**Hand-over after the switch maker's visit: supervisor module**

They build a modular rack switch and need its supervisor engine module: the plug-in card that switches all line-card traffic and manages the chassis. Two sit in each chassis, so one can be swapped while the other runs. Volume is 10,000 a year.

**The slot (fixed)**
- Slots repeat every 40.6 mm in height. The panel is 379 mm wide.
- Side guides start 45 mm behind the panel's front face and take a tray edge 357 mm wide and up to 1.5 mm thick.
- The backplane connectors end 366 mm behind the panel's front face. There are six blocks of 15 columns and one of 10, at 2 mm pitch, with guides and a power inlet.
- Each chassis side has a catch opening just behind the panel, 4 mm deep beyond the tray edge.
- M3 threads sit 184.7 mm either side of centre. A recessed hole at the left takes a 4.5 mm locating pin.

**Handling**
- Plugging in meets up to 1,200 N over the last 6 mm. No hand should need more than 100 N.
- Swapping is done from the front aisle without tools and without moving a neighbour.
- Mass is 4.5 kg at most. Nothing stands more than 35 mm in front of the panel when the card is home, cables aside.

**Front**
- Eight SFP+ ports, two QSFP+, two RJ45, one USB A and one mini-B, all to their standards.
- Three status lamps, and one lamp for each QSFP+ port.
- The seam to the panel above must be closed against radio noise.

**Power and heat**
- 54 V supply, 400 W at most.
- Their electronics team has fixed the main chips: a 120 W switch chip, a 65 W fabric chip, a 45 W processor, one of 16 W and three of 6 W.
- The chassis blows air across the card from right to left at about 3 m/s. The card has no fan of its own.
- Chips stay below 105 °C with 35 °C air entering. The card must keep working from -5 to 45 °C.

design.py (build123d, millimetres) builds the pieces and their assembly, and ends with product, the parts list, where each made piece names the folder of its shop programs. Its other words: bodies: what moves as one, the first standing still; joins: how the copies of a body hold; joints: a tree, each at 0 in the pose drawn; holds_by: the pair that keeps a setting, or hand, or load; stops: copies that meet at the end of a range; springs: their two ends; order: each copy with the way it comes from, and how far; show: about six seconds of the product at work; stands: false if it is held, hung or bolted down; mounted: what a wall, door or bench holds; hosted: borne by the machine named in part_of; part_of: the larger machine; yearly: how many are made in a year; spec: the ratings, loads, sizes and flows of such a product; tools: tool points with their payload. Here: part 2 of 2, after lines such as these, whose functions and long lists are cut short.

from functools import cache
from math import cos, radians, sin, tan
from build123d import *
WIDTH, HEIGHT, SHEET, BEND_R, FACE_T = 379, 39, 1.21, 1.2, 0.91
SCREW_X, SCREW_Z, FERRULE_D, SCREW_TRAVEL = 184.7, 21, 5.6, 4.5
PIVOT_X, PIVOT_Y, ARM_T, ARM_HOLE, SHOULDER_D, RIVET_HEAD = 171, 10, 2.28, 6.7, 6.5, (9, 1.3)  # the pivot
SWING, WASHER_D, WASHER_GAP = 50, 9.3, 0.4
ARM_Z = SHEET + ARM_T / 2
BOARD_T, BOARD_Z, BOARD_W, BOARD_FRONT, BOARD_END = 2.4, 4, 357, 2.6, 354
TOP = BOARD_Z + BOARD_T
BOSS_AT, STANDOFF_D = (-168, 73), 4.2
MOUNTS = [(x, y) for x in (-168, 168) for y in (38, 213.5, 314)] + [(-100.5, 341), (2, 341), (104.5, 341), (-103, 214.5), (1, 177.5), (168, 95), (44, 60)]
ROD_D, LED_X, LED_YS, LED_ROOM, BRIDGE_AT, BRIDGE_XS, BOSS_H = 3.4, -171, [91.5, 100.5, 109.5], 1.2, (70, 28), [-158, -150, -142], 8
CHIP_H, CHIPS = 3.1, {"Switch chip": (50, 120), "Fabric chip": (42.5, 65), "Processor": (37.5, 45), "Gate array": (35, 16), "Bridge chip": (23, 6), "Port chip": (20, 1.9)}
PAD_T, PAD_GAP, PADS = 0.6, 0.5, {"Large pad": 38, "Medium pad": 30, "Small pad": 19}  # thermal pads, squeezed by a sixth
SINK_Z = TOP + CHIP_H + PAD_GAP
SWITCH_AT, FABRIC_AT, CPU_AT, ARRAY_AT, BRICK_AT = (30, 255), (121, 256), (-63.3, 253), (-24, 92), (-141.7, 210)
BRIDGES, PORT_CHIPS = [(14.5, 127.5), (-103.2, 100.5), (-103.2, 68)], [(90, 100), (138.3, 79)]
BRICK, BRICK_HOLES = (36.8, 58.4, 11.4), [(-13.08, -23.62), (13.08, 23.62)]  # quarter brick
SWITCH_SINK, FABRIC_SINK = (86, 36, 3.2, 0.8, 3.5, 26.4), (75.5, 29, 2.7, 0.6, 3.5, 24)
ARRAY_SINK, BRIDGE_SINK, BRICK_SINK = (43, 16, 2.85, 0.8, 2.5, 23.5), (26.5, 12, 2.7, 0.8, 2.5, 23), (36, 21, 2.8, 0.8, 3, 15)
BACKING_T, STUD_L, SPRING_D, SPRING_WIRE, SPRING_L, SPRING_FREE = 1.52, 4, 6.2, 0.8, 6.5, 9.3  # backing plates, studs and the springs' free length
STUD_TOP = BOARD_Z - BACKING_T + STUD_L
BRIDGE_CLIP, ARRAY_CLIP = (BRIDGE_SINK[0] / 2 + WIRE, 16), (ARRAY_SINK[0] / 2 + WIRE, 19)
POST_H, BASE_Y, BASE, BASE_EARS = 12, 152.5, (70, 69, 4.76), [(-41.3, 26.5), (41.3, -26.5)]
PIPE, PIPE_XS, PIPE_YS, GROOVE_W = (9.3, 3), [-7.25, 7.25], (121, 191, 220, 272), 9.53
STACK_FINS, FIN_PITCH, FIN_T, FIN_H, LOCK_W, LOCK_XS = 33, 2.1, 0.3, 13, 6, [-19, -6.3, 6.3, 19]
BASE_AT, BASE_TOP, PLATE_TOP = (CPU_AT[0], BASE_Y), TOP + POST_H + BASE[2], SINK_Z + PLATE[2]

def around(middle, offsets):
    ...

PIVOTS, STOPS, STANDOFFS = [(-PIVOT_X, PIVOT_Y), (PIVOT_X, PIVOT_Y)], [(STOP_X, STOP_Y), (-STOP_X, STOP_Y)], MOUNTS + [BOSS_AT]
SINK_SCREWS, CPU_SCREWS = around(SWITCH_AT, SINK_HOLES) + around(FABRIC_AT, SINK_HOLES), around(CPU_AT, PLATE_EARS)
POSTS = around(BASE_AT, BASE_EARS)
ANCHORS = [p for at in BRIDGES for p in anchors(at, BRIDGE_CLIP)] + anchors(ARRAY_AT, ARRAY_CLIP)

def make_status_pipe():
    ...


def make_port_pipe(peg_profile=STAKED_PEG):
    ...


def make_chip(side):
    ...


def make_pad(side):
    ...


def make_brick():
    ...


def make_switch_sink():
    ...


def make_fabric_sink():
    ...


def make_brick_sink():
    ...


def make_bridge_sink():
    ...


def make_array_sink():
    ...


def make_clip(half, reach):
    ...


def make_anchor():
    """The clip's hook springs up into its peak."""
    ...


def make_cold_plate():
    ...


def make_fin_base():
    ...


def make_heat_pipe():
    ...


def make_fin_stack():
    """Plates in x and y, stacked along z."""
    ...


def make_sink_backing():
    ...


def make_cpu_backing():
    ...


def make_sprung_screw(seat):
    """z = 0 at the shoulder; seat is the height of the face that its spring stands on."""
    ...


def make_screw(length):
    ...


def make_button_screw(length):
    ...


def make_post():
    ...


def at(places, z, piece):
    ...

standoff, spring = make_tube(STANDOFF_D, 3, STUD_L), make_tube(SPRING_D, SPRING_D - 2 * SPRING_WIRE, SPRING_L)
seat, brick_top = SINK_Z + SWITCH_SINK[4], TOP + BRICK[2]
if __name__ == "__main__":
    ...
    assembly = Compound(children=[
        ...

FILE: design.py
        Pos() * make_status_pipe(),  # Status light pipe-1
        Pos(*BOSS_AT, TOP + BOSS_H) * make_screw(14),  # Pipe screw-1
        Pos() * make_port_pipe(),  # Port light pipe-1
        Pos(*SWITCH_AT, TOP) * make_chip(CHIPS["Switch chip"][0]),  # Switch chip-1
        Pos(*FABRIC_AT, TOP) * make_chip(CHIPS["Fabric chip"][0]),  # Fabric chip-1
        Pos(*CPU_AT, TOP) * make_chip(CHIPS["Processor"][0]),  # Processor-1

        Pos(*ARRAY_AT, TOP) * make_chip(CHIPS["Gate array"][0]),  # Gate array-1
        *at(BRIDGES, TOP, make_chip(CHIPS["Bridge chip"][0])),  # Bridge chip
        *at(PORT_CHIPS, TOP, make_chip(CHIPS["Port chip"][0])),  # Port chip
        *at([SWITCH_AT, FABRIC_AT], SINK_Z - PAD_T, make_pad(PADS["Large pad"])),  # Large pad
        *at([CPU_AT, ARRAY_AT], SINK_Z - PAD_T, make_pad(PADS["Medium pad"])),  # Medium pad
        *at(BRIDGES, SINK_Z - PAD_T, make_pad(PADS["Small pad"])),  # Small pad
        Pos(*SWITCH_AT, SINK_Z) * make_switch_sink(),  # Switch sink-1
        Pos(*FABRIC_AT, SINK_Z) * make_fabric_sink(),  # Fabric sink-1
        Pos(*ARRAY_AT, SINK_Z) * make_array_sink(),  # Array sink-1
        *at(BRIDGES, SINK_Z, make_bridge_sink()),  # Bridge sink
        Pos(*ARRAY_AT, TOP) * make_clip(*ARRAY_CLIP),  # Long wire clip-1
        *at(BRIDGES, TOP, make_clip(*BRIDGE_CLIP)),  # Wire clip
        *at(ANCHORS, TOP, make_anchor()),  # Anchor
        Pos(*BRICK_AT, TOP) * make_brick(),  # Bus converter-1
        Pos(*BRICK_AT, brick_top) * make_brick_sink(),  # Converter sink-1
        *at(around(BRICK_AT, BRICK_HOLES), brick_top + BRICK_SINK[4], make_screw(8)),  # Black screw
        Pos(*CPU_AT, SINK_Z) * make_cold_plate(),  # Processor plate-1
        Pos(*BASE_AT, TOP + POST_H) * make_fin_base(),  # Fin base-1
        *at([(CPU_AT[0] + x, 0) for x in PIPE_XS], 0, make_heat_pipe()),  # Heat pipe
        Pos(BASE_AT[0], BASE_Y + (STACK_FINS - 1) * FIN_PITCH / 2 + FIN_T / 2, BASE_TOP) * Rot(X=90) * make_fin_stack(),  # Fin stack-1
        *at(POSTS, TOP, make_post()),  # Post
        *at(POSTS, BASE_TOP, make_screw(8)),  # Black screw
        *[Pos(x, y, BOARD_Z) * Rot(X=180) * make_button_screw(6) for x, y in POSTS],  # Post screw
        *at([SWITCH_AT, FABRIC_AT], BOARD_Z - BACKING_T, make_sink_backing()),  # Sink backing plate
        Pos(*CPU_AT, BOARD_Z - BACKING_T) * make_cpu_backing(),  # Processor backing plate-1
        *at(SINK_SCREWS + CPU_SCREWS, BOARD_Z - BACKING_T, standoff),  # Stud
        *at(SINK_SCREWS, STUD_TOP, make_sprung_screw(seat)),  # Sprung screw
        *at(CPU_SCREWS, STUD_TOP, make_sprung_screw(PLATE_TOP)),  # Long sprung screw
        *at(SINK_SCREWS, seat, spring) + at(CPU_SCREWS, PLATE_TOP, spring),  # Spring
    ])


def made(names, material, finish, **more):
    return {name: {"folder": name.lower().replace(" ", "_"), "material": material, "finish": finish, **more} for name in names.split(", ")}


def bought(what, finish, material, grams, **more):
    return {"bought": what, "finish": finish, "material": material, "grams": grams, **more}


def copies(name, last, first=1):
    return [f"{name}-{k}" for k in range(first, last + 1)]


def thread(male, start, end):
    return {"male": male, "d": 3, "pitch": 0.5, "from": start, "to": end}


def put(names, way=(0, 0, 1), travel=40, **more):
    return {"put": [names] if isinstance(names, str) else names, "from": way, "travel": travel, **more}


def group(name, *steps, way=(0, 0, 1), travel=40):
    return [{"group": name, "steps": list(steps)}, put("@" + name, way, travel)]


BELOW, FRONT, REAR, RIGHT = (0, 0, -1), (0, -1, 0), (0, 1, 0), (1, 0, 0)
CAPTIVE = "spring-loaded captive panel screw M3, cross recess"
ON_CHIPS = [("Large pad-1", "Switch sink-1"), ("Large pad-2", "Fabric sink-1"), ("Medium pad-2", "Array sink-1"), *zip(copies("Small pad", 3), copies("Bridge sink", 3))]
SOLDERED = ["Switch chip-1", "Fabric chip-1", "Processor-1", "Gate array-1", *copies("Bridge chip", 3), *copies("Port chip", 2), "Bus converter-1",
            *copies("QSFP connector", 2), "RJ45 jack-1", "USB socket-1", "Mini USB socket-1", "Memory socket-1", *copies("Anchor", 8)]
PRESSED = [*copies("Backplane connector", 6), "Power connector-1", *copies("SFP connector", 4)]
PRESSED_BESIDE = ["Narrow backplane connector-1", *copies("Guide block", 2)]
CLIPS, STUDS = [*copies("Wire clip", 3), "Long wire clip-1"], copies("Stud", 10)
BACKINGS = [("Sink backing plate-1", STUDS[:4]), ("Sink backing plate-2", STUDS[4:8]), ("Processor backing plate-1", STUDS[8:])]

product = {
    "name": "Switch supervisor module", "yearly": 10000, "part_of": "modular network switch", "stands": False, "mounted": ["Carrier-1"],
    "pieces": {
        **made("Carrier", "galvanised steel DX51D", "zinc steel"),
        **made("Faceplate", "aluminium 5052-H32", "#d6d6d4 paint"),
        **made("Film", "PC V0", "black plastic"),
        **made("Gasket, Sink strap, Wire clip, Long wire clip", "stainless spring steel 301", "stainless steel", flexible=True),
        **made("Guide pin, Pivot rivet, Stop rivet", "cold-heading steel C10C", "zinc steel", set=True),
        **made("Lever arm", "steel C45", "nickel"),
        **made("Grip, Tag grip", "PC-ABS", "#a9abad plastic"),
        **made("Board", "FR4", "green"),
        **made("SFP cage, QSFP cage", "nickel silver", "nickel", flexible=True),  # only their fingers, flaps and side walls spring
        **made("SFP floor, SFP divider, SFP separator, QSFP floor", "nickel silver", "nickel"),
        **made("Status light pipe", "PC", "clear"),
        **made("Port light pipe", "PC", "clear", set=True),
        **made("Switch sink, Fabric sink", "aluminium 6063-T6", "aluminium"),
        **made("Array sink, Bridge sink, Converter sink, Riding sink", "aluminium 6063-T6", "black anodised"),
        **made("Processor plate", "copper", "nickel"),
        **made("Fin base", "aluminium 5052-H32", "nickel"),
        **made("Fin stack", "aluminium 1050-H14", "nickel"),
        **made("Sink backing plate, Processor backing plate", "steel DC01", "black paint"),
        **made("Spring", "stainless steel 304", "stainless steel"),
        **{name: bought(f"thermal pad {side} x {side} x {PAD_T}, ceramic-filled, 6 W/mK, tacky on one side", "grey rubber", "silicone", round(side * side / 1000, 1))
           for name, side in PADS.items()},
        "Standoff": {"bought": "STANDOFF M3x4"}, "Stud": {"bought": "STANDOFF M3x4"},  # self-clinching, drawn without head and groove
        "Wave washer": bought("light wave spring washer 6.7 x 9.3 x 0.2, free height 1, 40 N/mm", "stainless steel", "stainless steel", 0.05),
        # these four kinds of screw come with a thread-locking patch
        "Board screw": {"bought": "ISO7045 M3x6"}, "Post screw": {"bought": "ISO7380 M3x6"},
        "Black screw": {"bought": "ISO7045 M3x8", "finish": "blackened steel"}, "Pipe screw": {"bought": "ISO7045 M3x14", "finish": "blackened steel"},
        "Post": bought("hexagon standoff M3 x 12, female-female, 5.5 across flats", "nickel", "brass", 2, threads=[thread(False, [0, 0, 0], [0, 0, POST_H])]),
        "Sprung screw": bought("heat sink shoulder screw M3, shoulder 4 x 13.5", "zinc steel", "steel", 2, threads=[thread(True, [0, 0, 0], [0, 0, -3.5])]),
        "Long sprung screw": bought("heat sink shoulder screw M3, shoulder 4 x 16.4", "zinc steel", "steel", 2.3, threads=[thread(True, [0, 0, 0], [0, 0, -3.5])]),
        # one bought unit in two pieces, without its spring and retaining lip
        "Ferrule": bought(CAPTIVE, "stainless steel", "stainless steel", 2),
        "Captive screw": bought(CAPTIVE, "stainless steel", "stainless steel", 4),
        "Anchor": bought("solder anchor for heat sink clips, 5 mm", "tin", "brass", 0.15),
        "Backplane connector": bought("right-angle backplane receptacle, 15 wafers, press-fit", "#3c3e48 plastic", "LCP", 55),
        "Narrow backplane connector": bought("right-angle backplane receptacle, 10 wafers, press-fit", "#3c3e48 plastic", "LCP", 37),
        "Guide block": bought("backplane guide module, press-fit", "#3c3e48 plastic", "LCP", 12),
        "Power connector": bought("backplane power receptacle 60 V 30 A, press-fit", "#2c2d32 plastic", "LCP", 9),
        "SFP connector": bought("stacked SFP+ connector 2 x 20 contacts, press-fit", "black plastic", "LCP", 8),
        "QSFP connector": bought("QSFP+ connector 38 contacts", "black plastic", "LCP", 2),
        "RJ45 jack": bought("shielded RJ45 jack 2 x 1 with magnetics and lamps", "nickel", "brass", 14, inside="black plastic"),
        "USB socket": bought("USB 3.0 type A socket", "nickel", "brass", 2),
        "USB tongue": bought("USB 3.0 type A socket", "#1668c4 plastic", "PBT", 0.3),
        "Mini USB socket": bought("mini-B USB socket", "nickel", "brass", 1, inside="black plastic"),
        "Memory socket": bought("DDR4 DIMM socket 288 contacts, latched", "black plastic", "LCP", 12),
        "Memory module": bought("DDR4 VLP DIMM 16 GB 5 W", "#1d5a30 plastic", "FR4", 14),
        **{name: bought(f"{name.lower()} BGA {side} x {side} {watts} W", "nickel", "copper", side * side // 100) for name, (side, watts) in CHIPS.items()},
        "Bus converter": bought("quarter-brick bus converter 54 V to 12 V 33 A, loss 14 W", "#9a9ea4 paint", "aluminium", 75,
                                threads=[thread(False, [*p, BRICK[2]], [*p, BRICK[2] - 6.5]) for p in BRICK_HOLES]),
        "Heat pipe": bought("sintered heat pipe 7 x 160, flattened to 3", "copper", "copper", 18),
    },

    "bodies": {"card": [], "left lever": ["Lever arm-1", "Grip-1"], "right lever": ["Lever arm-2", "Tag grip-1"],
               "left screw": ["Captive screw-1"], "right screw": ["Captive screw-2"]},

    "joins": [
        *[[c, "Carrier-1", "glue"] for c in ("Faceplate-1", "Film-1", "Gasket-1")],  # adhesive backing; the gasket's conducts
        *[[c, "Carrier-1", "stake"] for c in ("Guide pin-1", *copies("Pivot rivet", 2), *copies("Stop rivet", 2))],
        *[[c, "Carrier-1", "press"] for c in copies("Standoff", len(STANDOFFS)) + copies("Ferrule", 2)],  # clinched: the sheet flows into a groove
        ["Grip-1", "Lever arm-1", "overmould"], ["Tag grip-1", "Lever arm-2", "overmould"],
        *[[c, "Board-1", "solder"] for c in SOLDERED],
        *[[c, "Board-1", "press"] for c in PRESSED + PRESSED_BESIDE + copies("QSFP cage", 2) + copies("SFP divider", 3)],
        *[[c, "Board-1", "press"] for c in ("SFP cage-1", "Status light pipe-1")], ["Port light pipe-1", "Board-1", "stake"],
        ["Memory module-1", "Memory socket-1", "press"],  # held by the socket's contacts and two latches
        *[[c, "SFP cage-1", "snap"] for c in ("SFP separator-1", "SFP separator-4")],
        *[["Sink strap-1", c, "snap"] for c in copies("QSFP cage", 2)],
        *[[pad, sink, "glue"] for pad, sink in ON_CHIPS + [("Medium pad-1", "Processor plate-1")]],
        *[[stud, plate, "press"] for plate, studs in BACKINGS for stud in studs],  # clinched too
        *[[pipe, c, "solder"] for pipe in copies("Heat pipe", 2) for c in ("Processor plate-1", "Fin base-1")], ["Fin stack-1", "Fin base-1", "solder"],
    ],
    "joints": [
        *[{"name": f"{side} lever", "type": "hinge", "on": "card", "moves": f"{side} lever", "at": [way * PIVOT_X, PIVOT_Y, ARM_Z], "axis": [0, 0, way],
           "range": [0, SWING], "holds_by": [f"Wave washer-{k}", f"Lever arm-{k}"]} for k, side, way in ((1, "left", -1), (2, "right", 1))],
        *[{"name": f"{side} screw", "type": "screw", "on": "card", "moves": f"{side} screw", "at": [way * SCREW_X, 0, SCREW_Z], "axis": [0, 1, 0],
           "pitch": 0.5, "range": [0, SCREW_TRAVEL * 720], "hosted": True} for side, way in (("left", -1), ("right", 1))],
    ],
    "stops": [stop for k, side in ((1, "left"), (2, "right")) for stop in (
        {"joint": f"{side} lever", "at": 0, "between": [f"Lever arm-{k}", "Carrier-1"]},
        {"joint": f"{side} lever", "at": SWING, "between": [f"Lever arm-{k}", f"Stop rivet-{k}"]})],
    "springs": [{"copy": f"Spring-{k + 1}", "from": ["card", [x, y, z]], "to": ["card", [x, y, z + SPRING_L]]}
                for k, (x, y, z) in enumerate([(*p, SINK_Z + SWITCH_SINK[4]) for p in SINK_SCREWS] + [(*p, PLATE_TOP) for p in CPU_SCREWS])],
    "order": [
        put("Carrier-1"), put(copies("Standoff", len(STANDOFFS)), BELOW, 10), put(copies("Stop rivet", 2), travel=10), put("Guide pin-1", REAR), put("Faceplate-1", FRONT),
        put(["Ferrule-1", "Captive screw-1"], FRONT), put(["Ferrule-2", "Captive screw-2"], FRONT), put("Film-1"), put("Gasket-1"),
        # each grip is moulded round its arm, not slid on
        *group("left lever", put("Lever arm-1"), put("Grip-1", RIGHT, 80), way=FRONT),
        *group("right lever", put("Lever arm-2"), put("Tag grip-1", (-1, 0, 0), 80), way=FRONT),
        {"put": copies("Wave washer", 2), "path": [[0, 0, 6], [0, 50, 0]]}, {"put": copies("Pivot rivet", 2), "path": [[0, 0, 8], [0, 50, 0]]},
        {"group": "board", "steps": [
            put("Board-1"), put([c for c in SOLDERED if c != "USB socket-1"]), put(["USB socket-1", "USB tongue-1"]), put(PRESSED), put(PRESSED_BESIDE),
            *group("SFP", *[put(f"SFP {part}-{k}", RIGHT, 20) for k in (1, 2, 3, 4) for part in ("separator", "divider")][:-1], put("SFP cage-1"), put("SFP floor-1", BELOW)),
            *[step for k in (1, 2) for step in group(f"QSFP {k}", put(f"QSFP cage-{k}"), put(f"QSFP floor-{k}", BELOW))],
            put(copies("Riding sink", 2)), put("Sink strap-1"), put(["Status light pipe-1", "Port light pipe-1", "Memory module-1"]),
            *[step for plate, studs in BACKINGS for step in group(plate, put(plate), put(studs, BELOW), way=BELOW)],
            put(copies("Post", 2)), put(copies("Post screw", 2), BELOW),
            *[step for pad, sink in ON_CHIPS for step in group(sink, put(sink), put(pad, BELOW))],
            *group("cooler", put(["Processor plate-1", "Fin base-1"]), put(copies("Heat pipe", 2)), put("Fin stack-1"), put("Medium pad-1", BELOW)),
            put("Converter sink-1"), put(copies("Black screw", 4)), put(CLIPS), put(copies("Spring", 10)),
            put(copies("Sprung screw", 8) + copies("Long sprung screw", 2))]},
        {"put": ["@board"], "path": [[0, 25, 0], [0, 0, 45]]},
        put(copies("Board screw", len(MOUNTS)) + ["Pipe screw-1"]),
    ],
    "show": [{"move": {"left lever": SWING, "right lever": SWING}, "seconds": 1.5}, {"move": {"left lever": 0, "right lever": 0}, "seconds": 1.5},
             {"move": {"left screw": SCREW_TRAVEL * 720, "right screw": SCREW_TRAVEL * 720}, "seconds": 2}, {"light": True, "seconds": 1}],
    "spec": {
        "size": [WIDTH, None, 40.6], "volts": 54, "watts": 400,  # the height in the slot; the gasket is drawn free, 0.65 higher
        "mates": [["SFP cage-1", "SFP cage"], ["QSFP cage-1", "QSFP cage"], ["RJ45 jack-1", "RJ45 jack"]],
        "swap": {"pull": [0, -1, 0], "grip": "Grip-1", "release": "left lever", "tools": False, "undo": copies("Captive screw", 2)},
        "loads": [{"joint": f"{side} lever", "newtons": 100} for side in ("left", "right")],
        "air": {"in": [1, 0, 0], "watts": 400, "rise": 15, "m_s": 3},
    },
}
